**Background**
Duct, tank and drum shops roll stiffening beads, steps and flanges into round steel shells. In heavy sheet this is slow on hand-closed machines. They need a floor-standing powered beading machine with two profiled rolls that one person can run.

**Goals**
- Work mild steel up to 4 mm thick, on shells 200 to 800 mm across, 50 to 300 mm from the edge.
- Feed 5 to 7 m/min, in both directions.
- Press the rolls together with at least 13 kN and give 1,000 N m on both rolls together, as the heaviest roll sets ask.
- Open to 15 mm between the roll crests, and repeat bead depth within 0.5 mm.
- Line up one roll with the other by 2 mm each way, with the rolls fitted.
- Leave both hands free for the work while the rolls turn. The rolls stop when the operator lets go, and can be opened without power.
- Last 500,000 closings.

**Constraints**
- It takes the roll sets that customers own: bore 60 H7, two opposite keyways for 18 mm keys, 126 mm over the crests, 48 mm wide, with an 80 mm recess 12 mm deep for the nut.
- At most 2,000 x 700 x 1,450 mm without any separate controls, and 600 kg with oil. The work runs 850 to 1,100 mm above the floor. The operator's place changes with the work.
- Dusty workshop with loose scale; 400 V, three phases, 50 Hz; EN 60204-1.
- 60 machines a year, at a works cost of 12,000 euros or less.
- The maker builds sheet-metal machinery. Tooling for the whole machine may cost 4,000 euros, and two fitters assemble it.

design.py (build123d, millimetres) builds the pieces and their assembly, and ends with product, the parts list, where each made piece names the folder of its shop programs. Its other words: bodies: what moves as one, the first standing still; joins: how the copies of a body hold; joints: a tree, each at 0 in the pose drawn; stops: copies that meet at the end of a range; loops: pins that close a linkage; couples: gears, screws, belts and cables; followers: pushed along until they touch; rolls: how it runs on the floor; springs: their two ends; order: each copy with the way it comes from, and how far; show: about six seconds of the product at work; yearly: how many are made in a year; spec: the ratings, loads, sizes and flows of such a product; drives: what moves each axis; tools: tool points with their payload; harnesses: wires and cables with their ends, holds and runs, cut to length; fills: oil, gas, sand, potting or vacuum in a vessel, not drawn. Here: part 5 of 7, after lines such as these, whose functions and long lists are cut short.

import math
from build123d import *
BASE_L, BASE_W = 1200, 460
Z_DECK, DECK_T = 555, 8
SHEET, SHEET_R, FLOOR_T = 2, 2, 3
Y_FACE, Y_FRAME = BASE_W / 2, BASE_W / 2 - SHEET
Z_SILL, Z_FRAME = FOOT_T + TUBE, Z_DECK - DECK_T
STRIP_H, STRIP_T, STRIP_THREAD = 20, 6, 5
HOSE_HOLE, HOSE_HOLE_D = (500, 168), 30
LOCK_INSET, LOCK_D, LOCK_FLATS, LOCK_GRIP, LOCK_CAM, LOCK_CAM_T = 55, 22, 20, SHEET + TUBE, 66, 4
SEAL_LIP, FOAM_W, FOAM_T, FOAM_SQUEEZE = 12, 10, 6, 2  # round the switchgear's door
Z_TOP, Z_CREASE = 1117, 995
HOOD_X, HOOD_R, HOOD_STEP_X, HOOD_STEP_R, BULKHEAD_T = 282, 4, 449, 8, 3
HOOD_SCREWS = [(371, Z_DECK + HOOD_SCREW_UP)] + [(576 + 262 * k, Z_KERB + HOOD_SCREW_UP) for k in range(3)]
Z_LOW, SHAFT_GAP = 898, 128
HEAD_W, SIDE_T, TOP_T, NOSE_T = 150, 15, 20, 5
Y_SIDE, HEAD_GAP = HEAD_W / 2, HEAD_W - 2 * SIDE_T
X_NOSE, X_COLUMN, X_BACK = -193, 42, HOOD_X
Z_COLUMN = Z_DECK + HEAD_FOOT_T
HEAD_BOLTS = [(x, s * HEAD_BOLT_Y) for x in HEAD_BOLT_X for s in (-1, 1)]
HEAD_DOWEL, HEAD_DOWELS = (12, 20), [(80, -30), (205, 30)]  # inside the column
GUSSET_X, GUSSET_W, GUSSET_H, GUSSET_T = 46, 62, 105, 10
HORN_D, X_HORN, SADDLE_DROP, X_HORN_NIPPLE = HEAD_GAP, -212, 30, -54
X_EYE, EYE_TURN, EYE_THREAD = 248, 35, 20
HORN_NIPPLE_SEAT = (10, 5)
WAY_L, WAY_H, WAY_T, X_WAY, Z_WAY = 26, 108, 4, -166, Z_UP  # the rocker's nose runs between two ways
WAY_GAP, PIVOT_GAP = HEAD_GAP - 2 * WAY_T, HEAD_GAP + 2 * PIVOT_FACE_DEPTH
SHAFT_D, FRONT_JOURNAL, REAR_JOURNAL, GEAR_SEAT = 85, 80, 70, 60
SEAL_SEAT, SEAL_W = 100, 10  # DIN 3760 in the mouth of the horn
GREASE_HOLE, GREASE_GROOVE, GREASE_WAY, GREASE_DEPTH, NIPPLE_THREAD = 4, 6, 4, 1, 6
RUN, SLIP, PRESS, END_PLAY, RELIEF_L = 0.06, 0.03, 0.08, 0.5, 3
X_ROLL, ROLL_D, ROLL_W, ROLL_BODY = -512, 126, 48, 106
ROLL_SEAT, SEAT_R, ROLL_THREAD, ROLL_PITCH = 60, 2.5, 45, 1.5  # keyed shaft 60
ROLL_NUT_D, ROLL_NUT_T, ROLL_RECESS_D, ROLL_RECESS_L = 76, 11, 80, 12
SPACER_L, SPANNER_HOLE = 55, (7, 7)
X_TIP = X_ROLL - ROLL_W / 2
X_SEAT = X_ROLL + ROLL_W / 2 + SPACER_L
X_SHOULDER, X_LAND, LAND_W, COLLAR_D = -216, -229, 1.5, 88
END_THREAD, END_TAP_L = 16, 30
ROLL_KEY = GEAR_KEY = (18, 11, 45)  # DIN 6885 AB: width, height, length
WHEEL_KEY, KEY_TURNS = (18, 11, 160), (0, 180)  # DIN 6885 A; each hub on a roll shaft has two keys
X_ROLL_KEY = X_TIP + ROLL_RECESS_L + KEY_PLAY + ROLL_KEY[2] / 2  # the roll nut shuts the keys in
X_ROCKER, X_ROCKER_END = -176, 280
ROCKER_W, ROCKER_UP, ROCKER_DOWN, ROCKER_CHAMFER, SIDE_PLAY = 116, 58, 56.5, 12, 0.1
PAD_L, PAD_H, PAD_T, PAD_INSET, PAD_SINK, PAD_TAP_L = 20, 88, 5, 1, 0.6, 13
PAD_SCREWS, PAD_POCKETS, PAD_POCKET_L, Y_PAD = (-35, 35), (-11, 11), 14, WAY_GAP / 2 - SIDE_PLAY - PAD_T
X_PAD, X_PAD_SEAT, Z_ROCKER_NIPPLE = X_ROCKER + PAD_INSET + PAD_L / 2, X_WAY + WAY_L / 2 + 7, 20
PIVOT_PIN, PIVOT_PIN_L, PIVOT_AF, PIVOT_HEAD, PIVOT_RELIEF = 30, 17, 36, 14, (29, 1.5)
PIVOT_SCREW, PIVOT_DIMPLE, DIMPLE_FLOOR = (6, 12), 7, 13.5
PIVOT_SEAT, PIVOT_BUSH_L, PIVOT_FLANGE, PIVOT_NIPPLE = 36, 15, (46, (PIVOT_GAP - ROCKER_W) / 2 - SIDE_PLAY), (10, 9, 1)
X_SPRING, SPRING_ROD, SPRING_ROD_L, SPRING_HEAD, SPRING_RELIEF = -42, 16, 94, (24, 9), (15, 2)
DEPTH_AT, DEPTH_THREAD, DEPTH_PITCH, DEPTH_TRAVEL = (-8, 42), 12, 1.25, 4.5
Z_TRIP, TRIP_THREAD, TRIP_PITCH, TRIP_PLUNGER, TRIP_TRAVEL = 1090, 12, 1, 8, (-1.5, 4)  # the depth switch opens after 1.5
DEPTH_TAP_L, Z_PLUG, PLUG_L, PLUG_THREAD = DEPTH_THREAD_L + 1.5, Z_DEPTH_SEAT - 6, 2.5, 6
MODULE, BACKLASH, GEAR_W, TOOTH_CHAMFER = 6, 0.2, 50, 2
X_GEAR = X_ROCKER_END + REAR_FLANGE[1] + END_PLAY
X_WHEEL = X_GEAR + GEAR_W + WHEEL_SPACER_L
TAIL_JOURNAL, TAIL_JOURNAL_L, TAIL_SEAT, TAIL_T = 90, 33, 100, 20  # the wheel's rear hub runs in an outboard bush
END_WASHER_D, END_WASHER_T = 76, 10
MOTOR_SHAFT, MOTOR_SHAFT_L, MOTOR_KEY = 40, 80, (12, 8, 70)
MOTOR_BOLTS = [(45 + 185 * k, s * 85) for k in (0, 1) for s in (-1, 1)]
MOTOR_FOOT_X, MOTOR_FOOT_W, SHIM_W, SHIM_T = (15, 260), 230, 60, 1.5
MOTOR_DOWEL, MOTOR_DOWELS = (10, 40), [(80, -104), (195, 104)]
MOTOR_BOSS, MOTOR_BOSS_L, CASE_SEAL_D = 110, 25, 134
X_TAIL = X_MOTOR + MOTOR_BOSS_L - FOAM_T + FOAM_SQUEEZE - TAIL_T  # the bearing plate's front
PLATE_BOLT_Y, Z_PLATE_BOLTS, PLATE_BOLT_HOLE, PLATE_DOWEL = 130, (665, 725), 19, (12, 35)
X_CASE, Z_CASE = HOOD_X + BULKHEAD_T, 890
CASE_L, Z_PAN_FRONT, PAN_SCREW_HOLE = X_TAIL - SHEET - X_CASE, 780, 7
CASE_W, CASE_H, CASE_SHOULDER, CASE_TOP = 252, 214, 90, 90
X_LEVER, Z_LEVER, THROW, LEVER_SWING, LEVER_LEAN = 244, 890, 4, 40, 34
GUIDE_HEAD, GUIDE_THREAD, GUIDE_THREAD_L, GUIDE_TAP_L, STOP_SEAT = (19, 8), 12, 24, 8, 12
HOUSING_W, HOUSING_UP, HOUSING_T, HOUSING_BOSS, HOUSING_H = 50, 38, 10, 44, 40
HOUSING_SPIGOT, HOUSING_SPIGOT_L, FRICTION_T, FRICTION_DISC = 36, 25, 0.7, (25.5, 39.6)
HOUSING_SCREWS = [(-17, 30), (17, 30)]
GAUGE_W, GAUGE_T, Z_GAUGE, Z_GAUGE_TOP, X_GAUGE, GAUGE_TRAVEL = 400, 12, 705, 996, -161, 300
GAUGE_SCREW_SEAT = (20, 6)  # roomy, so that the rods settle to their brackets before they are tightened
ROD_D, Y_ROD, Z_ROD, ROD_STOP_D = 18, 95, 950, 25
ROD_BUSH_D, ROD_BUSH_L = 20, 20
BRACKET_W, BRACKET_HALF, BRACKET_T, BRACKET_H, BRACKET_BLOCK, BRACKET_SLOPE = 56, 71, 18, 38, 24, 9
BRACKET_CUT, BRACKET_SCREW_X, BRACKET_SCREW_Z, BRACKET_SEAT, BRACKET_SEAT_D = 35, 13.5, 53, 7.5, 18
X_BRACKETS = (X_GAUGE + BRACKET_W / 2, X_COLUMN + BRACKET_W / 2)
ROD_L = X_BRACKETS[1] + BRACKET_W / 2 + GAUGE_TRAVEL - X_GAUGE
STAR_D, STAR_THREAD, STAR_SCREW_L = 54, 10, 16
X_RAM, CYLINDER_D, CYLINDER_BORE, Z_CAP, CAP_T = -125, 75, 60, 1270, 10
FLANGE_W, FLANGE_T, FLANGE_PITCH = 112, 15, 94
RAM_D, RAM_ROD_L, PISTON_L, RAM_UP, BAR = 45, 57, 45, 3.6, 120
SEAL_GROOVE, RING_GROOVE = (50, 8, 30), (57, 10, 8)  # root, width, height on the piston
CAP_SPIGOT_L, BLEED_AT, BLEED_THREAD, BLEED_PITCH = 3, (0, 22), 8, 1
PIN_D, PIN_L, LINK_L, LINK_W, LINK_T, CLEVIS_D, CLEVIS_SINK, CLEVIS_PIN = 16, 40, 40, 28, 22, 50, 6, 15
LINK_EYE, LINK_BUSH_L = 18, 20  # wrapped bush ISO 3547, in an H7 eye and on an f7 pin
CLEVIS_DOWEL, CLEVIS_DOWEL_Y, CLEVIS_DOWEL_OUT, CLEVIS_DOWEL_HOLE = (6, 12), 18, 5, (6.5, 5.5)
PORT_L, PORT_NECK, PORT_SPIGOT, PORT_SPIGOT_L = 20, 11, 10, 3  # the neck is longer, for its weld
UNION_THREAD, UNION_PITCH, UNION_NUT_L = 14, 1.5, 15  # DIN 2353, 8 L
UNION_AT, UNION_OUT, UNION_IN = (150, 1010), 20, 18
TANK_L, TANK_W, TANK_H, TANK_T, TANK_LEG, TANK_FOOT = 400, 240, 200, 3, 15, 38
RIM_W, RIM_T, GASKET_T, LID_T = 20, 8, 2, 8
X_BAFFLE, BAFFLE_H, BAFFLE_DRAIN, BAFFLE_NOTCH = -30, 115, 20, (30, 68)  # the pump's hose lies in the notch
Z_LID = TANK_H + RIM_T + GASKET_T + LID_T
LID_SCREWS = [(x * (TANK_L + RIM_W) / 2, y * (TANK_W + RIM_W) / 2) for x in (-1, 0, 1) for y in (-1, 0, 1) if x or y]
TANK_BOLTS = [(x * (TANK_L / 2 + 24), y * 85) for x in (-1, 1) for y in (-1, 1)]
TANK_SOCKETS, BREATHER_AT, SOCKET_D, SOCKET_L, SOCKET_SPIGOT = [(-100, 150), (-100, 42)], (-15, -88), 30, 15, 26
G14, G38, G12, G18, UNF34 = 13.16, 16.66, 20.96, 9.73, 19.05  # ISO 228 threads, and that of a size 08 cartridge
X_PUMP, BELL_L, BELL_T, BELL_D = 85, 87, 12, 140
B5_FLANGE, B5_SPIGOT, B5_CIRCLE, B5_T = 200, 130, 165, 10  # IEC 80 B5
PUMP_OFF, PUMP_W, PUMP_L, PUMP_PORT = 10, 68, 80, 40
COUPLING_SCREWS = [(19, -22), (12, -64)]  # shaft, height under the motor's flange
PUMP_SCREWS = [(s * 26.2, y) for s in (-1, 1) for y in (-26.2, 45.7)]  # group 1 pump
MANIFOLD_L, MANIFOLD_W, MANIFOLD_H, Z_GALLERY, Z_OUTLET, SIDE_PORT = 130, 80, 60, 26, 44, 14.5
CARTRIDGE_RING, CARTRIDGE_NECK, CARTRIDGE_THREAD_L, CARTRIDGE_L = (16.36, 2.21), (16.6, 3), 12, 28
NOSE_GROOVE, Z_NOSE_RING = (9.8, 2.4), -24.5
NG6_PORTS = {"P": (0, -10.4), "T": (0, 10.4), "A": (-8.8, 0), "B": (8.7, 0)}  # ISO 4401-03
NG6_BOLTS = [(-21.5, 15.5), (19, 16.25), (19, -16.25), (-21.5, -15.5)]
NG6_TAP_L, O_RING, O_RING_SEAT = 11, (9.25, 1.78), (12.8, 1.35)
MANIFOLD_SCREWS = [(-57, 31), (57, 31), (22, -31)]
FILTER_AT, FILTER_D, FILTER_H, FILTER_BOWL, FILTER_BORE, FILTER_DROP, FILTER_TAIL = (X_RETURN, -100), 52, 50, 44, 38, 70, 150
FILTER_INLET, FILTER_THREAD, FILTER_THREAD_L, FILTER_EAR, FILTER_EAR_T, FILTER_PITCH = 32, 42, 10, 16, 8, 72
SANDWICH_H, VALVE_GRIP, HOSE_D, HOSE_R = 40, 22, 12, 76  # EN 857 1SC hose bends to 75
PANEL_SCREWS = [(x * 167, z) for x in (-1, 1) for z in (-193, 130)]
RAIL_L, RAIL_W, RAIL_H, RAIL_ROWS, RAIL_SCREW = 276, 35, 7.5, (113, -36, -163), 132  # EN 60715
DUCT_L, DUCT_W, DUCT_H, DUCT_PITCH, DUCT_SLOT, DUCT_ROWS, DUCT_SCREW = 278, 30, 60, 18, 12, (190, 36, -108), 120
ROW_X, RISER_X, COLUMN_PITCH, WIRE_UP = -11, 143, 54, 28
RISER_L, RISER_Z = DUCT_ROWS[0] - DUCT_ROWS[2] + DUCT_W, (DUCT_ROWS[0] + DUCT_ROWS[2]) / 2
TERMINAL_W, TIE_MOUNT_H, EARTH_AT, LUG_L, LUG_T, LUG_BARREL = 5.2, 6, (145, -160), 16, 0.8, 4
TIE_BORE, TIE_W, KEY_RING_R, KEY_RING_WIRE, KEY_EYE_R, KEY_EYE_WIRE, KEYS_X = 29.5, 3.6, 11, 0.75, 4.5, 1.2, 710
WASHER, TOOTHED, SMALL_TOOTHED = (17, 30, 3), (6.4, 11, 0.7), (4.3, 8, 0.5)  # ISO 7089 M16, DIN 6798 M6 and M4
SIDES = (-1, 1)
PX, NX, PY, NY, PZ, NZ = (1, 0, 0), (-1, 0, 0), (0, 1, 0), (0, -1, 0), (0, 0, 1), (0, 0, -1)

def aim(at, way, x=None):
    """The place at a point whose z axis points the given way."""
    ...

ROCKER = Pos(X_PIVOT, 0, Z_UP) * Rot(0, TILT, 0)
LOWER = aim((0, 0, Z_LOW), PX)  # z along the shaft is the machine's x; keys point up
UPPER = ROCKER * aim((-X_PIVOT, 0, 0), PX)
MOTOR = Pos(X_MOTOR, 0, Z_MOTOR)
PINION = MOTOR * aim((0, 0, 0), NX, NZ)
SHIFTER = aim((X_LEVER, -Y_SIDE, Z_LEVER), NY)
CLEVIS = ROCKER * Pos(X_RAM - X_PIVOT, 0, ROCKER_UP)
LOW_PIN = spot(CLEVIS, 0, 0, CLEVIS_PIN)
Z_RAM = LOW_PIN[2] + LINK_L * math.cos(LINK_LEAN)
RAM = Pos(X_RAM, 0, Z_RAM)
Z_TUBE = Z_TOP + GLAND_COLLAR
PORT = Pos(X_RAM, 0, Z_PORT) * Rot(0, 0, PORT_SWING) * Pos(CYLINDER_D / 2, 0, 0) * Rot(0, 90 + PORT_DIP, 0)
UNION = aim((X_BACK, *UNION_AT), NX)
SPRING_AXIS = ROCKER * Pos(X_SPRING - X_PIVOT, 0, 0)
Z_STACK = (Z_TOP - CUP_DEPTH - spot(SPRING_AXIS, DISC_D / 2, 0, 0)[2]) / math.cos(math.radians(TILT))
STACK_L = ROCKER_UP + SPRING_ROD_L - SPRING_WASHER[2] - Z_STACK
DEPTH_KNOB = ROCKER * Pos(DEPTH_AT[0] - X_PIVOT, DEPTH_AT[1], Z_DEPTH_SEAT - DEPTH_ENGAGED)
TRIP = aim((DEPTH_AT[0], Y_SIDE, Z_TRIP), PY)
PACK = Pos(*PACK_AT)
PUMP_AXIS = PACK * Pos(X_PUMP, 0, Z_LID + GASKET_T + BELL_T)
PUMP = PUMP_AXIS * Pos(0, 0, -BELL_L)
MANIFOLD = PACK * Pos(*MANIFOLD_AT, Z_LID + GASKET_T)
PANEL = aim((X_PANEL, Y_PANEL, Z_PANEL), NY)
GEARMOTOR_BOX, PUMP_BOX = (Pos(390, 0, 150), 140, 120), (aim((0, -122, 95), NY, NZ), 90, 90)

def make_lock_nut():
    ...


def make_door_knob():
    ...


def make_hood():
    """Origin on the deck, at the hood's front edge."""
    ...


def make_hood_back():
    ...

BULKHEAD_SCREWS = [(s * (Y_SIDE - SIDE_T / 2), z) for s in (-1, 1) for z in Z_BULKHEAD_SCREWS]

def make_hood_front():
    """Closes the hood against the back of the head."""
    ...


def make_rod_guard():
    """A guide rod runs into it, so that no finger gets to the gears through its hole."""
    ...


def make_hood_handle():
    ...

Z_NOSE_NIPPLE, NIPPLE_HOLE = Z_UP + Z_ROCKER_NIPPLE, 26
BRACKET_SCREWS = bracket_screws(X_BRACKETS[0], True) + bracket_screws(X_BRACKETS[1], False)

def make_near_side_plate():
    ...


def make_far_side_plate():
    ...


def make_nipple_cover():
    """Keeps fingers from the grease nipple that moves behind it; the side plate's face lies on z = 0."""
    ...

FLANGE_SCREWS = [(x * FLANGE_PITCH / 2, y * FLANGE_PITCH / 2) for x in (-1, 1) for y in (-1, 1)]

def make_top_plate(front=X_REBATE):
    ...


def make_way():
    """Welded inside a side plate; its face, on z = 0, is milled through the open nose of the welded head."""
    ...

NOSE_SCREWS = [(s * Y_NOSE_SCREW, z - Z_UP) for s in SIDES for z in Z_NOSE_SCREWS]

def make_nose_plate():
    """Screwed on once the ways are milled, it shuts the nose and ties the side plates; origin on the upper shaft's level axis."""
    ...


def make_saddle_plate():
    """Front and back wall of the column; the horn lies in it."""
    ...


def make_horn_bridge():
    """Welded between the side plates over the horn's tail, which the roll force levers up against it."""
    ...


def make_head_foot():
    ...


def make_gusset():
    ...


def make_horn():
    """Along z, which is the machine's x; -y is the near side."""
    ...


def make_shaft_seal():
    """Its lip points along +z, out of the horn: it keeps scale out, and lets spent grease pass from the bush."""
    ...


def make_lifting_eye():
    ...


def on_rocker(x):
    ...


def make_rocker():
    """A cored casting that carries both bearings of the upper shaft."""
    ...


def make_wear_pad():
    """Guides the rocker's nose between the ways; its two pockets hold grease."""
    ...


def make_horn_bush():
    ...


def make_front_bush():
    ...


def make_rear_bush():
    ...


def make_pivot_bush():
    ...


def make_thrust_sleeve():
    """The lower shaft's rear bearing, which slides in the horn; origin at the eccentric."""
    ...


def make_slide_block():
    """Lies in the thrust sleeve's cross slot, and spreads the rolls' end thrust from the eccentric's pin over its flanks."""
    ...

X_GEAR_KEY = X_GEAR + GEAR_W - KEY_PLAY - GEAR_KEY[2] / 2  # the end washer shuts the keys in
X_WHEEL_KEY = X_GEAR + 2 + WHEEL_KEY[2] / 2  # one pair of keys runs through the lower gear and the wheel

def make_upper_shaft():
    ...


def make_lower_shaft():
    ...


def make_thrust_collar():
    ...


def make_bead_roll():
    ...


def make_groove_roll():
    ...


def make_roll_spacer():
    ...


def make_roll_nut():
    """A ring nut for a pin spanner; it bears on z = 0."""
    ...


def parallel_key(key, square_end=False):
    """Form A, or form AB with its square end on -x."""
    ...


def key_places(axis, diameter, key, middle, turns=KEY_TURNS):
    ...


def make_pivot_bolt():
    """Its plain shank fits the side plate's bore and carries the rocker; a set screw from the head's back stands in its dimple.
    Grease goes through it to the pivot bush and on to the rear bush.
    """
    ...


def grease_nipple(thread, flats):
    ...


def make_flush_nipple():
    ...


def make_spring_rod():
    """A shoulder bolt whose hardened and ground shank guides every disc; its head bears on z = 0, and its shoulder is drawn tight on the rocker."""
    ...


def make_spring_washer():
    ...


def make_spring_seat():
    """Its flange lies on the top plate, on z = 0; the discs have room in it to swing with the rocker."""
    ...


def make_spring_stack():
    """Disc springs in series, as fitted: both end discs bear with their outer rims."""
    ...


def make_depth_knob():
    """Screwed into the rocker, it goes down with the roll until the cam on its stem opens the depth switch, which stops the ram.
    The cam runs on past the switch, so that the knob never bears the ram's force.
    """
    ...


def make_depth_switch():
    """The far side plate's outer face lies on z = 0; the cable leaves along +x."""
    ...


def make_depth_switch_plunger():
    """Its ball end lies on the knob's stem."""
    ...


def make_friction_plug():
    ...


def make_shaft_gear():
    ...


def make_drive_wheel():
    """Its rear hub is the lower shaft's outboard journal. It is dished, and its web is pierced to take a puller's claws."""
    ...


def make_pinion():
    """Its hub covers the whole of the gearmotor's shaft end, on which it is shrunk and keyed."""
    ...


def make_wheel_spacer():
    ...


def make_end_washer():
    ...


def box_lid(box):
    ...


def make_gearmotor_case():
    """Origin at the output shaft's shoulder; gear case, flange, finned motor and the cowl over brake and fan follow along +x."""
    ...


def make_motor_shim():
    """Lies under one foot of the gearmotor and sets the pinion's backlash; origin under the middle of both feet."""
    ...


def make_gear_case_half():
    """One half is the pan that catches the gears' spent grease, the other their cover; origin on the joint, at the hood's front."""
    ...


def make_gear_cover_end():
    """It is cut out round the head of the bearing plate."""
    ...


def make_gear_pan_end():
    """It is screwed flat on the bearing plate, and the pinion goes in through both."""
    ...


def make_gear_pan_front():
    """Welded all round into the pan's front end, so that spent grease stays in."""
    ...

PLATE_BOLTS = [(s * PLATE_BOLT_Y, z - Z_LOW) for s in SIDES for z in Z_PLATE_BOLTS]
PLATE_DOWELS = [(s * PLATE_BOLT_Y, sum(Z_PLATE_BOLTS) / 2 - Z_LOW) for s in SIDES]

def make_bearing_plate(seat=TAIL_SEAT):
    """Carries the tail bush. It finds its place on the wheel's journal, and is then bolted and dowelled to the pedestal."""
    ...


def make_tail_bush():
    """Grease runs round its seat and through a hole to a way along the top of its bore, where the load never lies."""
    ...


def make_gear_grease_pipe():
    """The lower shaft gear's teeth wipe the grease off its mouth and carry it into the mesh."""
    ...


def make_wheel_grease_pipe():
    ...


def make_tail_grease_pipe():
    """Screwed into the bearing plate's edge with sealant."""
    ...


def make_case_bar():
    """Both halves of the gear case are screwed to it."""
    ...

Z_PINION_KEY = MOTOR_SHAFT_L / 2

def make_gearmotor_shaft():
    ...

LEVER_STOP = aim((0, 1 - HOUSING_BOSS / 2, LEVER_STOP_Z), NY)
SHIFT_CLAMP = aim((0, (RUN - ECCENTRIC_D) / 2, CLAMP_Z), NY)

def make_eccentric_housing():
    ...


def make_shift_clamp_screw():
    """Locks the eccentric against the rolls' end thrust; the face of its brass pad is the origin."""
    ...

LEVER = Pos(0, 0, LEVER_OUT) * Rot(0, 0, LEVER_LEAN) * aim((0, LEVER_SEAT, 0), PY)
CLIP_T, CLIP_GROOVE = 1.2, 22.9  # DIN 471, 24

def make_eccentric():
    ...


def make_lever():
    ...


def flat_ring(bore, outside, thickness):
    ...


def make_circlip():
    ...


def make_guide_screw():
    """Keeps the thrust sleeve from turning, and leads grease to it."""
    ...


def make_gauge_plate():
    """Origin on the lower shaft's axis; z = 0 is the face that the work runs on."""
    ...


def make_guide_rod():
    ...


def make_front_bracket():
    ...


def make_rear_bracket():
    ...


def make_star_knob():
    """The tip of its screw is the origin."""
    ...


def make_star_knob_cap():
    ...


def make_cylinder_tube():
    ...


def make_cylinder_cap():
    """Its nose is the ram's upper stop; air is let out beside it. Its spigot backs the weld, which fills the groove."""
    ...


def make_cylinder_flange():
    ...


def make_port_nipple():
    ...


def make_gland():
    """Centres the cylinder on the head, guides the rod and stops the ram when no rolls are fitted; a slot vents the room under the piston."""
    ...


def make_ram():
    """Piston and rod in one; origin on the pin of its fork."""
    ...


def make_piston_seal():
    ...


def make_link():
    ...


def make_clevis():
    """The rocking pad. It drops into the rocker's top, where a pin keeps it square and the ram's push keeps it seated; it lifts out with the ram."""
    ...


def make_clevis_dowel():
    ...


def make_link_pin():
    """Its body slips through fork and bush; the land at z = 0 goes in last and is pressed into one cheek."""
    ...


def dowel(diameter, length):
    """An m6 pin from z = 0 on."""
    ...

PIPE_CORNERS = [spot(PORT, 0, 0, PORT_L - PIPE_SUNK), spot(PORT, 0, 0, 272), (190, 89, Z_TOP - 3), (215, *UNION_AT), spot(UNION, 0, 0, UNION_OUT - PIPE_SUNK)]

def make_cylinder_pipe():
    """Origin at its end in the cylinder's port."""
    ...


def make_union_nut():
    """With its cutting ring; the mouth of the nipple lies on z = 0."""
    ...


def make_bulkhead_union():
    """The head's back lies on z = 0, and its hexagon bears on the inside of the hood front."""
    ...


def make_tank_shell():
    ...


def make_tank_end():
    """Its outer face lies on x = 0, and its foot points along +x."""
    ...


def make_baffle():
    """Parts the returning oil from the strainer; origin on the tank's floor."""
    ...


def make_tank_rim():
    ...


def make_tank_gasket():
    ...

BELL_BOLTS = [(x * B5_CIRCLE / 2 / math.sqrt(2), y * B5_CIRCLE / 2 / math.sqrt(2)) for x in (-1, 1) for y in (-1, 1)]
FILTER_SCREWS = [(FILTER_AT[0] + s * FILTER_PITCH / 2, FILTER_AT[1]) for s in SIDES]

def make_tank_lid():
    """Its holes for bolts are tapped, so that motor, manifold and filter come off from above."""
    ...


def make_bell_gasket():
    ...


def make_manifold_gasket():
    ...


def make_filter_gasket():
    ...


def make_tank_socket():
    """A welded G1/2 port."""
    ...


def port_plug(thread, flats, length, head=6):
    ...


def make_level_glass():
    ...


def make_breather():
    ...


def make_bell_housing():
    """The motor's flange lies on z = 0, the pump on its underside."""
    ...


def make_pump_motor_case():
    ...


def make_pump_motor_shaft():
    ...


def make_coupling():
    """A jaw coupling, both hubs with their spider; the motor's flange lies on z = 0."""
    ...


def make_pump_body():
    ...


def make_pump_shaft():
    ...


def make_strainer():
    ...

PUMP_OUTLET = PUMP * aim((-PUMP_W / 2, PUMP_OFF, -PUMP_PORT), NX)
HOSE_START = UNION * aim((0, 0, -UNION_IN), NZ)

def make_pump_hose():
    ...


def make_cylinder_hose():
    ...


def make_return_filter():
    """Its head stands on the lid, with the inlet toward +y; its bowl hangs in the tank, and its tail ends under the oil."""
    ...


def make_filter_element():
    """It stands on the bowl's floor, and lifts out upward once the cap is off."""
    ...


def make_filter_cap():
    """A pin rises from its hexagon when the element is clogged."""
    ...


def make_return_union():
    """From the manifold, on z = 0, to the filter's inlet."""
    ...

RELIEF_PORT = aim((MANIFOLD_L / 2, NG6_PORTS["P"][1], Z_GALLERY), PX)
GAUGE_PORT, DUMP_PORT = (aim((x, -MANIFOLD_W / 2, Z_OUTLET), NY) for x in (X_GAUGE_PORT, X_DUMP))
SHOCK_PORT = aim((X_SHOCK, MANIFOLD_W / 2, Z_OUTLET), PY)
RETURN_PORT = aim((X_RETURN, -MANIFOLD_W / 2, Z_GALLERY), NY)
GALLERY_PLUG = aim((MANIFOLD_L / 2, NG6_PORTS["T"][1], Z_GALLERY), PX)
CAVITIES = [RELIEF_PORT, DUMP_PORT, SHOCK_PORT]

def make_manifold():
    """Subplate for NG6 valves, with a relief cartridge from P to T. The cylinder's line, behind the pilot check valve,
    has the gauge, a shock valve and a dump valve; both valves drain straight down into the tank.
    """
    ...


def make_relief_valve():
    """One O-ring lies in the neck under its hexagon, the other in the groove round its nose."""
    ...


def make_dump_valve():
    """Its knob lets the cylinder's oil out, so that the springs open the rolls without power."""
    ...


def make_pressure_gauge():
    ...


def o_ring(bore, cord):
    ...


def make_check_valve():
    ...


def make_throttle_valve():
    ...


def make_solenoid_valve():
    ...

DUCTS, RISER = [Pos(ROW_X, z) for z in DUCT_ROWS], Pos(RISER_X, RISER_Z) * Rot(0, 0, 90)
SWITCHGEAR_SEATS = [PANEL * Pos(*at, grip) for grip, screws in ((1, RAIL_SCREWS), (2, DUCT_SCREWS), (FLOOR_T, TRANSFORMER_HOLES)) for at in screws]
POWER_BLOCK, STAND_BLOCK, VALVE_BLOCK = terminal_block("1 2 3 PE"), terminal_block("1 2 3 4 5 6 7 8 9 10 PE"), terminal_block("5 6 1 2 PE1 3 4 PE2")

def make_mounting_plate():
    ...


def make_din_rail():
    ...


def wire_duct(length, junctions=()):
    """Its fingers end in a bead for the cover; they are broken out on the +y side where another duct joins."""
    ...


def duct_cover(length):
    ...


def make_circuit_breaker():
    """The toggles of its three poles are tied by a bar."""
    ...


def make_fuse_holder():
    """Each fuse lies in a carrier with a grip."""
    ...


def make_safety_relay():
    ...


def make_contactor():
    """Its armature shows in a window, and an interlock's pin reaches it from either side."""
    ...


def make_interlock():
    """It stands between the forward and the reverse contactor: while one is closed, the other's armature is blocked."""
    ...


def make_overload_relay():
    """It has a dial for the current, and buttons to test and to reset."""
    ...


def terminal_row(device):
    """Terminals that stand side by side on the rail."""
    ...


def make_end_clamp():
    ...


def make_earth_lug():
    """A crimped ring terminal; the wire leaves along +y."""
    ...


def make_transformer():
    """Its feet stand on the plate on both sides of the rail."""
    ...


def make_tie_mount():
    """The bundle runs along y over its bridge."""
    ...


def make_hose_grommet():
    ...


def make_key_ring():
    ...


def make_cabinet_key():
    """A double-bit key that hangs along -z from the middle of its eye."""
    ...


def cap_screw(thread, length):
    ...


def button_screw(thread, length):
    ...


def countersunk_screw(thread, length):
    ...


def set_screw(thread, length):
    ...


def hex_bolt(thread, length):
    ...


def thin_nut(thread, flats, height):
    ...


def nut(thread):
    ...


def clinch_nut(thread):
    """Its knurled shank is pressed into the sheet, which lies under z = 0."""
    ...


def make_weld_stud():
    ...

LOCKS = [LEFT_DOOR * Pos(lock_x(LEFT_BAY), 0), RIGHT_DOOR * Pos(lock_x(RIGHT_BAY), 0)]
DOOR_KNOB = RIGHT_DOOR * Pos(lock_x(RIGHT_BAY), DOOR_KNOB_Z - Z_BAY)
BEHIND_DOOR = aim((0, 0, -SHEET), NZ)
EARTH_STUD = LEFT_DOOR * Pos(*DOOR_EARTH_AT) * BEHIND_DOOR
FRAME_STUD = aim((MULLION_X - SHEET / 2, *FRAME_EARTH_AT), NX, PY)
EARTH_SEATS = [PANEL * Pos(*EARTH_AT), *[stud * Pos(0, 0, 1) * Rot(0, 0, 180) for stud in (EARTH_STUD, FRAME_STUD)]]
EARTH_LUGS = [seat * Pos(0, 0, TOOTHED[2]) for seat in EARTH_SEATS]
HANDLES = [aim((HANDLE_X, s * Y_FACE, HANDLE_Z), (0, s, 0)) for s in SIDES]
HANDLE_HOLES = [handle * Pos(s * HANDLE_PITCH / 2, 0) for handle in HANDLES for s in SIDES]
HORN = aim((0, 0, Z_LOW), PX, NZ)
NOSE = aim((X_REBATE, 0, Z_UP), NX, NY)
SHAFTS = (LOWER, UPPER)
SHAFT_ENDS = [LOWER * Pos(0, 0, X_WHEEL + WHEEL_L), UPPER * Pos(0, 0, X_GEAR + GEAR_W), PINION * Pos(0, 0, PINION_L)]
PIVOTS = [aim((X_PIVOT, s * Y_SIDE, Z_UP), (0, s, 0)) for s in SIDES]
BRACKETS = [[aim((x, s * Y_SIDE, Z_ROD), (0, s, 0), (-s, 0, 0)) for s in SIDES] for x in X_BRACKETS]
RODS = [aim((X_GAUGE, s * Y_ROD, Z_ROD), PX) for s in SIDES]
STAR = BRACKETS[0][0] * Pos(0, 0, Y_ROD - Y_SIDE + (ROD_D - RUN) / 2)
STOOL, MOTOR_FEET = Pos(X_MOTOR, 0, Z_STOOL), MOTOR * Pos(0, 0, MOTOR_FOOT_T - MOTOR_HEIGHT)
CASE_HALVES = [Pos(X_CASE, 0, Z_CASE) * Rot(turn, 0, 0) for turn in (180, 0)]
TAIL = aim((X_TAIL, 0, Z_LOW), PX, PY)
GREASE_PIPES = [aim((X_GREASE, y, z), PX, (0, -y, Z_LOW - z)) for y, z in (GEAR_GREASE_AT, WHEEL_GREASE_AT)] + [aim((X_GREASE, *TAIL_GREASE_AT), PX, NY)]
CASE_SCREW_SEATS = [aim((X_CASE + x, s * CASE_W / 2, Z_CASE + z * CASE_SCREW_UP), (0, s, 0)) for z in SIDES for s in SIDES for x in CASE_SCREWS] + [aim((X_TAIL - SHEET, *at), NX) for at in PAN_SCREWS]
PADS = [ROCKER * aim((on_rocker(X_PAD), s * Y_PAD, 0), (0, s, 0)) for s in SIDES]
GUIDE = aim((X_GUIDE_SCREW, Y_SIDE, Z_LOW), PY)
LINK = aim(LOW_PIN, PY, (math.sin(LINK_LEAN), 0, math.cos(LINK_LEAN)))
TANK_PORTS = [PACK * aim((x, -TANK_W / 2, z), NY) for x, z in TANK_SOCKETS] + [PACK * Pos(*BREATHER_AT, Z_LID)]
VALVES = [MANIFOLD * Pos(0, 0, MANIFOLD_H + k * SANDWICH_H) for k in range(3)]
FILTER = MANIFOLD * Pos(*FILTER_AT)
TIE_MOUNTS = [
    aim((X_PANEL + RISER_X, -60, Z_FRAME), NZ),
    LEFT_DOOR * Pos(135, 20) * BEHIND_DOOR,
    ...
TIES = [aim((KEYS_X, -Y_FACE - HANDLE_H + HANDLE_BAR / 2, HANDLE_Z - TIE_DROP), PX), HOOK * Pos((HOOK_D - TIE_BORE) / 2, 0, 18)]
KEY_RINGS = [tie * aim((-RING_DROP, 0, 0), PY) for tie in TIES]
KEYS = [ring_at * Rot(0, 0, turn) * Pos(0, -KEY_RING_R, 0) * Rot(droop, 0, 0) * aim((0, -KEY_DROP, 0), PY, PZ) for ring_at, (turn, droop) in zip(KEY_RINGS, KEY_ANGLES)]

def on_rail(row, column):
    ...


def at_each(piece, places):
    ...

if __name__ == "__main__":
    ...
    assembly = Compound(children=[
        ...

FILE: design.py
        *at_each(button_screw(6, 12), [lock * aim((0, 0, -LOCK_GRIP - LOCK_CAM_T), NZ) for lock in LOCKS]),  # Cam screw
        *at_each(make_lock_nut(), [lock * BEHIND_DOOR for lock in LOCKS]),  # Lock nut
        DOOR_KNOB * make_door_knob(),  # Door knob-1
        DOOR_KNOB * BEHIND_DOOR * button_screw(6, 12),  # Door knob screw-1
        EARTH_STUD * make_weld_stud(),  # Door earth stud-1
        EARTH_LUGS[1] * Pos(0, 0, LUG_T) * nut(6),  # Door earth nut-1
        # Hood
        Pos(HOOD_X, 0, Z_DECK) * make_hood(),  # Hood-1
        aim((BASE_L - SHEET, 0, Z_DECK), PX, PY) * make_hood_back(),  # Hood back-1
        aim((HOOD_X, 0, Z_DECK), PX, PY) * make_hood_front(),  # Hood front-1
        *at_each(make_rod_guard(), [aim((HOOD_X + BULKHEAD_T, s * Y_ROD, Z_ROD), PX) for s in SIDES]),  # Rod guard
        *at_each(button_screw(6, 12), [aim((HOOD_X + BULKHEAD_T, *at), PX) for at in BULKHEAD_SCREWS]),  # Hood front screw
        *at_each(button_screw(5, 8), [aim((x, s * Y_FACE, z), (0, s, 0)) for s in SIDES for x, z in HOOD_SCREWS]),  # Hood screw
        *at_each(make_hood_handle(), HANDLES),  # Hood handle
        *at_each(cap_screw(6, 20), [hole * Pos(0, 0, 8) for hole in HANDLE_HOLES]),  # Handle screw
        *at_each(nut(6), [hole * BEHIND_DOOR for hole in HANDLE_HOLES]),  # Handle nut
        *at_each(flat_ring(TIE_BORE, TIE_BORE + 2, TIE_W), [tie * Pos(0, 0, -TIE_W / 2) for tie in TIES]),  # Key tie
        *at_each(make_key_ring(), KEY_RINGS),  # Key ring
        *at_each(make_cabinet_key(), KEYS),  # Door key
        # Head
        Pos(0, 0, Z_DECK) * make_head_foot(),  # Head foot-1
        aim((0, SIDE_T - Y_SIDE, Z_LOW), NY) * make_near_side_plate(),  # Near side plate-1
        aim((0, Y_SIDE, Z_LOW), NY) * make_far_side_plate(),  # Far side plate-1
        *at_each(make_saddle_plate(), [aim((x, 0, Z_LOW), PX, PY) for x in (X_COLUMN, X_BACK - SIDE_T)]),  # Saddle plate
        HORN * make_horn(),  # Horn-1
        aim((X_BACK - SIDE_T, 0, Z_LOW), PX, PY) * make_horn_bridge(),  # Horn bridge-1
        *at_each(make_way(), [aim((X_WAY, s * WAY_GAP / 2, Z_WAY), (0, s, 0)) for s in SIDES]),  # Way
        Pos(0, 0, Z_TOP) * make_top_plate(),  # Top plate-1
        NOSE * make_nose_plate(),  # Nose plate-1
        *at_each(button_screw(6, 16), [NOSE * Pos(*at, NOSE_T) for at in NOSE_SCREWS]),  # Nose screw
        *at_each(make_gusset(), [aim((GUSSET_X + GUSSET_T / 2, s * Y_SIDE, Z_COLUMN), (s, 0, 0), (0, s, 0)) for s in SIDES]),  # Gusset
        *at_each(flat_ring(*WASHER), [Pos(*at, Z_COLUMN) for at in HEAD_BOLTS]),  # Head washer
        *at_each(hex_bolt(16, 45), [Pos(*at, Z_COLUMN + WASHER[2]) for at in HEAD_BOLTS]),  # Head bolt
        *at_each(dowel(*HEAD_DOWEL), [Pos(*at, Z_FRAME) for at in HEAD_DOWELS]),  # Head dowel
        Pos(X_EYE, 0, Z_TOP) * Rot(0, 0, -EYE_TURN) * make_lifting_eye(),  # Lifting eye-1
        LOWER * Pos(0, 0, X_HORN + SEAL_W) * make_horn_bush(),  # Horn bush-1
        LOWER * aim((0, 0, X_HORN + SEAL_W), NZ) * make_shaft_seal(),  # Shaft seal-1
        aim((X_HORN_NIPPLE, HORN_NIPPLE_SEAT[1] - HORN_D / 2, Z_LOW), NY) * make_flush_nipple(),  # Horn grease nipple-1
        # Rocker
        ROCKER * make_rocker(),  # Rocker-1
        UPPER * aim((0, 0, X_ROCKER), PZ, NX) * make_front_bush(),  # Front bush-1
        UPPER * aim((0, 0, X_ROCKER_END), NZ) * make_rear_bush(),  # Rear bush-1
        *at_each(make_pivot_bush(), [ROCKER * aim((0, s * ROCKER_W / 2, 0), (0, -s, 0)) for s in SIDES]),  # Pivot bush
        *at_each(make_wear_pad(), PADS),  # Wear pad
        *at_each(countersunk_screw(6, 16), [pad * Pos(0, y, PAD_T - PAD_SINK) for pad in PADS for y in PAD_SCREWS]),  # Pad screw, thread lock
        *at_each(make_pivot_bolt(), PIVOTS),  # Pivot bolt
        *at_each(set_screw(*PIVOT_SCREW), [pivot * aim((DIMPLE_FLOOR + PIVOT_SCREW[1], 0, -SIDE_T / 2), PX) for pivot in PIVOTS]),  # Pivot screw, thread lock
        *at_each(grease_nipple(PIVOT_NIPPLE[0], 11), [pivot * Pos(0, 0, PIVOT_HEAD) for pivot in PIVOTS]),  # Pivot grease nipple
        ROCKER * aim((on_rocker(X_RAM), ROCKER_W / 2, Z_ROCKER_NIPPLE), PY) * grease_nipple(NIPPLE_THREAD, 7),  # Rocker grease nipple-1
        aim((X_RAM, Y_SIDE, Z_NOSE_NIPPLE), PY) * make_nipple_cover(),  # Nipple cover-1
        SPRING_AXIS * Pos(0, 0, ROCKER_UP + SPRING_ROD_L) * make_spring_rod(),  # Spring rod-1
        Pos(X_SPRING, 0, Z_TOP) * make_spring_seat(),  # Spring seat-1
        SPRING_AXIS * Pos(0, 0, Z_STACK) * make_spring_stack(),  # Return spring-1
        SPRING_AXIS * Pos(0, 0, Z_STACK + STACK_L) * make_spring_washer(),  # Spring washer-1
        TRIP * make_depth_switch(),  # Depth switch-1
        TRIP * make_depth_switch_plunger(),  # Depth switch plunger-1
        TRIP * thin_nut(TRIP_THREAD, 17, 4),  # Depth switch nut-1
        DEPTH_KNOB * make_depth_knob(),  # Depth knob-1
        ROCKER * aim((on_rocker(DEPTH_AT[0]), DEPTH_AT[1] + DEPTH_THREAD / 2, Z_PLUG), PY) * make_friction_plug(),  # Friction plug-1
        ROCKER * aim((on_rocker(DEPTH_AT[0]), DEPTH_AT[1] + DEPTH_THREAD / 2 + PLUG_L + 6, Z_PLUG), PY) * set_screw(PLUG_THREAD, 6),  # Plug screw-1
        # Shafts and rolls
        LOWER * make_lower_shaft(),  # Lower shaft-1
        UPPER * make_upper_shaft(),  # Upper shaft-1
        UPPER * Pos(0, 0, X_SHOULDER) * make_thrust_collar(),  # Thrust collar-1
        HORN * Pos(0, 0, X_LEVER) * make_thrust_sleeve(),  # Thrust sleeve-1
        HORN * Pos(0, 0, X_LEVER) * make_slide_block(),  # Slide block-1
        *at_each(parallel_key(ROLL_KEY, True), [place for axis in SHAFTS for place in key_places(axis, ROLL_SEAT, ROLL_KEY, X_ROLL_KEY)]),  # Roll key
        *at_each(make_roll_spacer(), [axis * Pos(0, 0, X_SEAT - SPACER_L) for axis in SHAFTS]),  # Roll spacer
        LOWER * Pos(0, 0, X_ROLL) * make_groove_roll(),  # Groove roll-1
        UPPER * Pos(0, 0, X_ROLL) * make_bead_roll(),  # Bead roll-1
        *at_each(make_roll_nut(), [axis * aim((0, 0, X_TIP + ROLL_RECESS_L), NZ) for axis in SHAFTS]),  # Roll nut
        # Gears and gearmotor
        *at_each(parallel_key(GEAR_KEY, True), [place * Rot(0, 0, 180) for place in key_places(UPPER, GEAR_SEAT, GEAR_KEY, X_GEAR_KEY)]),  # Gear key
        *at_each(make_shaft_gear(), [axis * Pos(0, 0, X_GEAR) for axis in SHAFTS]),  # Shaft gear
        LOWER * Pos(0, 0, X_GEAR + GEAR_W) * make_wheel_spacer(),  # Wheel spacer-1
        *at_each(parallel_key(WHEEL_KEY), key_places(LOWER, GEAR_SEAT, WHEEL_KEY, X_WHEEL_KEY)),  # Wheel key
        LOWER * Pos(0, 0, X_WHEEL) * make_drive_wheel(),  # Drive wheel-1
        *at_each(make_end_washer(), SHAFT_ENDS),  # End washer
        *at_each(hex_bolt(END_THREAD, 35), [end * Pos(0, 0, END_WASHER_T) for end in SHAFT_ENDS[1:]]),  # End bolt, thread lock
        SHAFT_ENDS[0] * Pos(0, 0, END_WASHER_T) * hex_bolt(END_THREAD, 70),  # Wheel bolt, thread lock-1
        TAIL * make_bearing_plate(),  # Bearing plate-1
        LOWER * Pos(0, 0, X_TAIL) * make_tail_bush(),  # Tail bush-1
        *at_each(flat_ring(*WASHER), [TAIL * Pos(*at, TAIL_T) for at in PLATE_BOLTS]),  # Bearing plate washer
        *at_each(hex_bolt(16, 40), [TAIL * Pos(*at, TAIL_T + WASHER[2]) for at in PLATE_BOLTS]),  # Bearing plate bolt
        *at_each(dowel(*PLATE_DOWEL), [TAIL * aim((*at, TAIL_T), NZ) for at in PLATE_DOWELS]),  # Bearing plate dowel
        MOTOR * make_gearmotor_case(),  # Gearmotor case-1
        PINION * make_gearmotor_shaft(),  # Gearmotor shaft-1
        key_places(PINION, MOTOR_SHAFT, MOTOR_KEY, Z_PINION_KEY)[0] * parallel_key(MOTOR_KEY),  # Pinion key-1
        PINION * make_pinion(),  # Pinion-1
        *at_each(make_motor_shim(), [STOOL * Pos(sum(MOTOR_FOOT_X) / 2, 0) * Rot(0, 0, turn) for turn in (0, 180)]),  # Motor shim
        *at_each(dowel(*MOTOR_DOWEL), [MOTOR_FEET * aim((*at, 0), NZ) for at in MOTOR_DOWELS]),  # Motor dowel
        *at_each(flat_ring(*WASHER), [MOTOR_FEET * Pos(*at) for at in MOTOR_BOLTS]),  # Motor washer
        *at_each(hex_bolt(16, 60), [MOTOR_FEET * Pos(*at, WASHER[2]) for at in MOTOR_BOLTS]),  # Motor bolt
        MOTOR * GEARMOTOR_BOX[0] * box_lid(GEARMOTOR_BOX),  # Gearmotor box lid-1
        MOTOR * aim((MOTOR_BOSS_L, 0, 0), NX) * flat_ring(MOTOR_BOSS, CASE_SEAL_D, FOAM_T),  # Gear case seal-1
        *at_each(make_case_bar(), [Pos(X_CASE, s * (CASE_W / 2 - SHEET - STRIP_T / 2), Z_CASE) for s in SIDES]),  # Case bar
        *at_each(make_gear_case_half(), CASE_HALVES),  # Gear case half
        CASE_HALVES[0] * aim((CASE_L, 0, 0), PX, PY) * make_gear_pan_end(),  # Gear pan end-1
        CASE_HALVES[1] * aim((CASE_L, 0, 0), PX, PY) * make_gear_cover_end(),  # Gear cover end-1
        CASE_HALVES[0] * aim((0, 0, 0), PX, PY) * make_gear_pan_front(),  # Gear pan front-1
        *at_each(button_screw(STRIP_THREAD, 8), CASE_SCREW_SEATS),  # Gear case screw
        GREASE_PIPES[0] * make_gear_grease_pipe(),  # Gear grease pipe-1
        GREASE_PIPES[1] * make_wheel_grease_pipe(),  # Wheel grease pipe-1
        GREASE_PIPES[2] * make_tail_grease_pipe(),  # Tail grease pipe-1
        *at_each(grease_nipple(NIPPLE_THREAD, 7), [pipe * aim((0, 0, 0), NZ) for pipe in GREASE_PIPES]),  # Gear grease nipple
        # Shift lever
        SHIFTER * make_eccentric_housing(),  # Eccentric housing-1
        *at_each(cap_screw(6, 20), [SHIFTER * Pos(*at, HOUSING_T) for at in HOUSING_SCREWS]),  # Housing screw
        SHIFTER * make_eccentric(),  # Eccentric-1
        SHIFTER * Pos(0, 0, HOUSING_H) * flat_ring(*FRICTION_DISC, FRICTION_T),  # Friction disc spring-1

        SHIFTER * Pos(0, 0, -HOUSING_SPIGOT_L - CLIP_T) * make_circlip(),  # Circlip-1
        SHIFTER * LEVER_STOP * button_screw(6, 12),  # Lever stop screw-1
        SHIFTER * SHIFT_CLAMP * make_shift_clamp_screw(),  # Shift clamp screw-1
        SHIFTER * LEVER * make_lever(),  # Shift lever-1
        GUIDE * make_guide_screw(),  # Guide screw-1
        GUIDE * Pos(0, 0, GUIDE_HEAD[1]) * grease_nipple(NIPPLE_THREAD, 7),  # Sleeve grease nipple-1
        # Gauge
        aim((X_GAUGE - GAUGE_T, 0, Z_LOW), NX, NY) * make_gauge_plate(),  # Gauge plate-1
        *at_each(make_guide_rod(), RODS),  # Guide rod
        *at_each(button_screw(10, 20), [rod * aim((0, 0, GAUGE_SCREW_SEAT[1] - GAUGE_T), NZ) for rod in RODS]),  # Gauge screw
        *at_each(flat_ring(8.4, ROD_STOP_D, 2), [rod * Pos(0, 0, ROD_L) for rod in RODS]),  # Rod stop
        *at_each(button_screw(8, 16), [rod * Pos(0, 0, ROD_L + 2) for rod in RODS]),  # Rod stop screw
        *at_each(make_front_bracket(), BRACKETS[0]),  # Front bracket
        *at_each(make_rear_bracket(), BRACKETS[1]),  # Rear bracket
        *at_each(flat_ring(ROD_D + SLIP, ROD_BUSH_D + 0.04, ROD_BUSH_L), [aim((x + end * BRACKET_W / 2, s * Y_ROD, Z_ROD), (-end, 0, 0)) for x in X_BRACKETS for s in SIDES for end in SIDES]),  # Rod bush
        *at_each(cap_screw(10, 20), [aim((x, s * (Y_SIDE + BRACKET_SEAT), z), (0, s, 0)) for s in SIDES for x, z in BRACKET_SCREWS]),  # Bracket screw
        STAR * make_star_knob(),  # Star knob-1
        STAR * Pos(0, 0, STAR_SCREW_L + 36) * make_star_knob_cap(),  # Star knob cap-1
        # Cylinder
        Pos(X_RAM, 0, Z_TOP) * make_cylinder_flange(),  # Cylinder flange-1
        Pos(X_RAM, 0, Z_TUBE) * make_cylinder_tube(),  # Cylinder tube-1
        Pos(X_RAM, 0, Z_CAP) * make_cylinder_cap(),  # Cylinder cap-1
        Pos(X_RAM, 0, Z_CAP + CAP_T) * Pos(*BLEED_AT) * set_screw(BLEED_THREAD, 8),  # Bleed plug-1
        PORT * make_port_nipple(),  # Port nipple-1
        *at_each(cap_screw(10, 30), [Pos(X_RAM + x, y, Z_TOP + FLANGE_T) for x, y in FLANGE_SCREWS]),  # Flange screw
        Pos(X_RAM, 0, Z_TOP) * make_gland(),  # Rod gland-1
        RAM * make_ram(),  # Ram-1
        RAM * Pos(0, 0, RAM_ROD_L + SEAL_GROOVE[2] + 0.5) * make_piston_seal(),  # Piston seal-1
        RAM * Pos(0, 0, RAM_ROD_L + RING_GROOVE[2] + 0.15) * flat_ring(RING_GROOVE[0], CYLINDER_BORE - 0.04, RING_GROOVE[1] - 0.3),  # Guide ring-1
        LINK * make_link(),  # Link-1
        *at_each(flat_ring(PIN_D + SLIP, LINK_EYE + 0.04, LINK_BUSH_L), [LINK * Pos(x, 0, -LINK_BUSH_L / 2) for x in (0, LINK_L)]),  # Link bush
        CLEVIS * make_clevis(),  # Clevis-1
        CLEVIS * Pos(0, CLEVIS_DOWEL_Y, -CLEVIS_SINK - CLEVIS_DOWEL_OUT) * make_clevis_dowel(),  # Clevis dowel-1
        *at_each(make_link_pin(), [aim((x, -PIN_L / 2, z), PY) for x, _, z in (LOW_PIN, (X_RAM, 0, Z_RAM))]),  # Link pin
        Pos(*PIPE_CORNERS[0]) * make_cylinder_pipe(),  # Cylinder pipe-1
        *at_each(make_union_nut(), [PORT * Pos(0, 0, PORT_L), UNION * Pos(0, 0, UNION_OUT)]),  # Union nut
        UNION * make_bulkhead_union(),  # Bulkhead union-1
        UNION * thin_nut(UNION_THREAD, 19, 6),  # Union lock nut-1
        HOSE_START * make_cylinder_hose(),  # Cylinder hose-1
        Pos(*HOSE_HOLE, Z_FRAME) * make_hose_grommet(),  # Hose grommet-1
        # Power pack
        PACK * make_tank_shell(),  # Tank shell-1
        *at_each(make_tank_end(), [PACK * Rot(0, 0, turn) * Pos(TANK_L / 2, 0, 0) for turn in (0, 180)]),  # Tank end
        PACK * aim((X_BAFFLE, 0, TANK_LEG + TANK_T), PX, PY) * make_baffle(),  # Baffle-1
        PACK * Pos(0, 0, TANK_H) * make_tank_rim(),  # Tank rim-1
        PACK * Pos(0, 0, TANK_H + RIM_T) * make_tank_gasket(),  # Tank gasket-1
        PACK * Pos(0, 0, Z_LID - LID_T) * make_tank_lid(),  # Tank lid-1
        *at_each(hex_bolt(6, 16), [PACK * Pos(*at, Z_LID) for at in LID_SCREWS]),  # Lid bolt
        *at_each(hex_bolt(8, 16), [PACK * Pos(*at, TANK_T) for at in TANK_BOLTS]),  # Tank bolt
        *at_each(make_tank_socket(), TANK_PORTS),  # Tank socket
        TANK_PORTS[0] * Pos(0, 0, SOCKET_L) * make_level_glass(),  # Level glass-1
        TANK_PORTS[1] * Pos(0, 0, SOCKET_L) * port_plug(G12, 27, 12, 8),  # Drain plug-1
        TANK_PORTS[2] * Pos(0, 0, SOCKET_L) * make_breather(),  # Filler breather-1
        PACK * Pos(X_PUMP, 0, Z_LID) * make_bell_gasket(),  # Bell gasket-1
        PUMP_AXIS * make_bell_housing(),  # Bell housing-1
        PUMP_AXIS * make_pump_motor_case(),  # Pump motor case-1
        PUMP_AXIS * make_pump_motor_shaft(),  # Pump motor shaft-1
        PUMP_AXIS * PUMP_BOX[0] * box_lid(PUMP_BOX),  # Pump box lid-1
        *at_each(hex_bolt(10, 45), [PUMP_AXIS * aim((*at, -BELL_T - GASKET_T - LID_T), NZ) for at in BELL_BOLTS]),  # Bell bolt
        *at_each(nut(10), [PUMP_AXIS * Pos(*at, B5_T) for at in BELL_BOLTS]),  # Bell nut
        PUMP_AXIS * make_coupling(),  # Coupling-1
        *at_each(set_screw(5, 10), [PUMP_AXIS * aim((0, -d / 2 - 10, z), NY) for d, z in COUPLING_SCREWS]),  # Coupling screw
        PUMP * make_pump_body(),  # Pump body-1
        PUMP * make_pump_shaft(),  # Pump shaft-1
        *at_each(cap_screw(6, 25), [PUMP * aim((*at, -16), NZ) for at in PUMP_SCREWS]),  # Pump screw
        PUMP * aim((PUMP_W / 2, PUMP_OFF, -PUMP_PORT), PX) * make_strainer(),  # Strainer-1
        PUMP_OUTLET * make_pump_hose(),  # Pump hose-1
        MANIFOLD * make_manifold(),  # Manifold-1
        MANIFOLD * Pos(0, 0, -GASKET_T) * make_manifold_gasket(),  # Manifold gasket-1
        FILTER * Pos(0, 0, -GASKET_T) * make_filter_gasket(),  # Filter gasket-1
        *at_each(cap_screw(8, 70), [MANIFOLD * Pos(*at, MANIFOLD_H) for at in MANIFOLD_SCREWS]),  # Manifold bolt
        MANIFOLD * RETURN_PORT * make_return_union(),  # Return union-1
        FILTER * make_return_filter(),  # Return filter-1
        FILTER * Pos(0, 0, -FILTER_DROP) * make_filter_element(),  # Filter element-1
        FILTER * Pos(0, 0, FILTER_H) * make_filter_cap(),  # Filter cap-1
        *at_each(cap_screw(6, 20), [MANIFOLD * Pos(*at, FILTER_EAR_T) for at in FILTER_SCREWS]),  # Filter screw
        MANIFOLD * SHOCK_PORT * make_relief_valve(),  # Shock valve-1
        MANIFOLD * DUMP_PORT * make_dump_valve(),  # Dump valve-1
        MANIFOLD * RELIEF_PORT * make_relief_valve(),  # Relief valve-1
        *at_each(o_ring(*CARTRIDGE_RING), [MANIFOLD * port * Pos(0, 0, -CARTRIDGE_RING[1] / 2) for port in CAVITIES]),  # Cartridge O-ring
        *at_each(o_ring(*O_RING), [MANIFOLD * port * Pos(0, 0, Z_NOSE_RING) for port in CAVITIES]),  # Nose O-ring
        MANIFOLD * GAUGE_PORT * make_pressure_gauge(),  # Pressure gauge-1
        MANIFOLD * GALLERY_PLUG * set_screw(G18, 8),  # Gallery plug-1
        VALVES[0] * make_check_valve(),  # Pilot check valve-1
        VALVES[1] * make_throttle_valve(),  # Throttle valve-1
        VALVES[2] * make_solenoid_valve(),  # Solenoid valve-1
        *at_each(o_ring(*O_RING), [valve * Pos(*at, O_RING_SEAT[1] / 2) for valve in VALVES for at in NG6_PORTS.values()]),  # Valve O-ring
        *at_each(cap_screw(5, 110), [VALVES[2] * Pos(*at, VALVE_GRIP) for at in NG6_BOLTS]),  # Valve screw
        # Switchgear
        PANEL * make_mounting_plate(),  # Mounting plate-1
        *at_each(button_screw(6, 12), [PANEL * Pos(*at) for at in PANEL_SCREWS]),  # Mounting plate screw
        *at_each(make_din_rail(), [PANEL * Pos(ROW_X, z) for z in RAIL_ROWS]),  # DIN rail
        *at_each(wire_duct(DUCT_L), [PANEL * duct for duct in DUCTS]),  # Wire duct
        PANEL * RISER * wire_duct(RISER_L, [z - RISER_Z for z in DUCT_ROWS]),  # Riser duct-1
        *at_each(duct_cover(DUCT_L), [PANEL * duct for duct in DUCTS]),  # Duct cover
        PANEL * RISER * duct_cover(RISER_L),  # Riser cover-1
        *at_each(flat_ring(*SMALL_TOOTHED), SWITCHGEAR_SEATS),  # Switchgear lock washer
        *at_each(button_screw(4, 8), [seat * Pos(0, 0, SMALL_TOOTHED[2]) for seat in SWITCHGEAR_SEATS]),  # Switchgear screw
        on_rail(0, 0) * make_circuit_breaker(),  # Circuit breaker-1
        on_rail(0, 1) * make_fuse_holder(),  # Fuse holder-1
        on_rail(0, 2) * make_safety_relay(),  # Safety relay-1
        on_rail(0, 3) * make_transformer(),  # Transformer-1
        *at_each(make_contactor(), [on_rail(1, k) for k in (0, 1, 3)]),  # Contactor
        on_rail(1, 0) * Pos(COLUMN_PITCH / 2, 0) * make_interlock(),  # Reversing interlock-1
        *at_each(make_overload_relay(), [on_rail(1, k) for k in (2, 4)]),  # Overload relay
        *at_each(terminal_row(POWER_BLOCK), [on_rail(2, k) for k in (0, 2, 3)]),  # Power terminals
        on_rail(2, 1) * terminal_row(STAND_BLOCK),  # Stand terminals-1
        on_rail(2, 4) * terminal_row(VALVE_BLOCK),  # Valve terminals-1
        *at_each(make_end_clamp(), [on_rail(2, k) * Pos(s * (row[0] + TERMINAL_W) / 2, 0) for k, row in enumerate((POWER_BLOCK, STAND_BLOCK, POWER_BLOCK, POWER_BLOCK, VALVE_BLOCK)) for s in SIDES]),  # End clamp
        *at_each(make_tie_mount(), TIE_MOUNTS),  # Tie mount
        *at_each(flat_ring(*TOOTHED), EARTH_SEATS),  # Earth washer
        *at_each(make_earth_lug(), EARTH_LUGS),  # Earth lug
        EARTH_LUGS[0] * Pos(0, 0, LUG_T) * hex_bolt(6, 12),  # Earth bolt-1
        PANEL * aim((*EARTH_AT, -FLOOR_T), NZ) * clinch_nut(6),  # Earth bolt nut-1
        FRAME_STUD * make_weld_stud(),  # Frame earth stud-1
        EARTH_LUGS[2] * Pos(0, 0, LUG_T) * nut(6),  # Frame earth nut-1
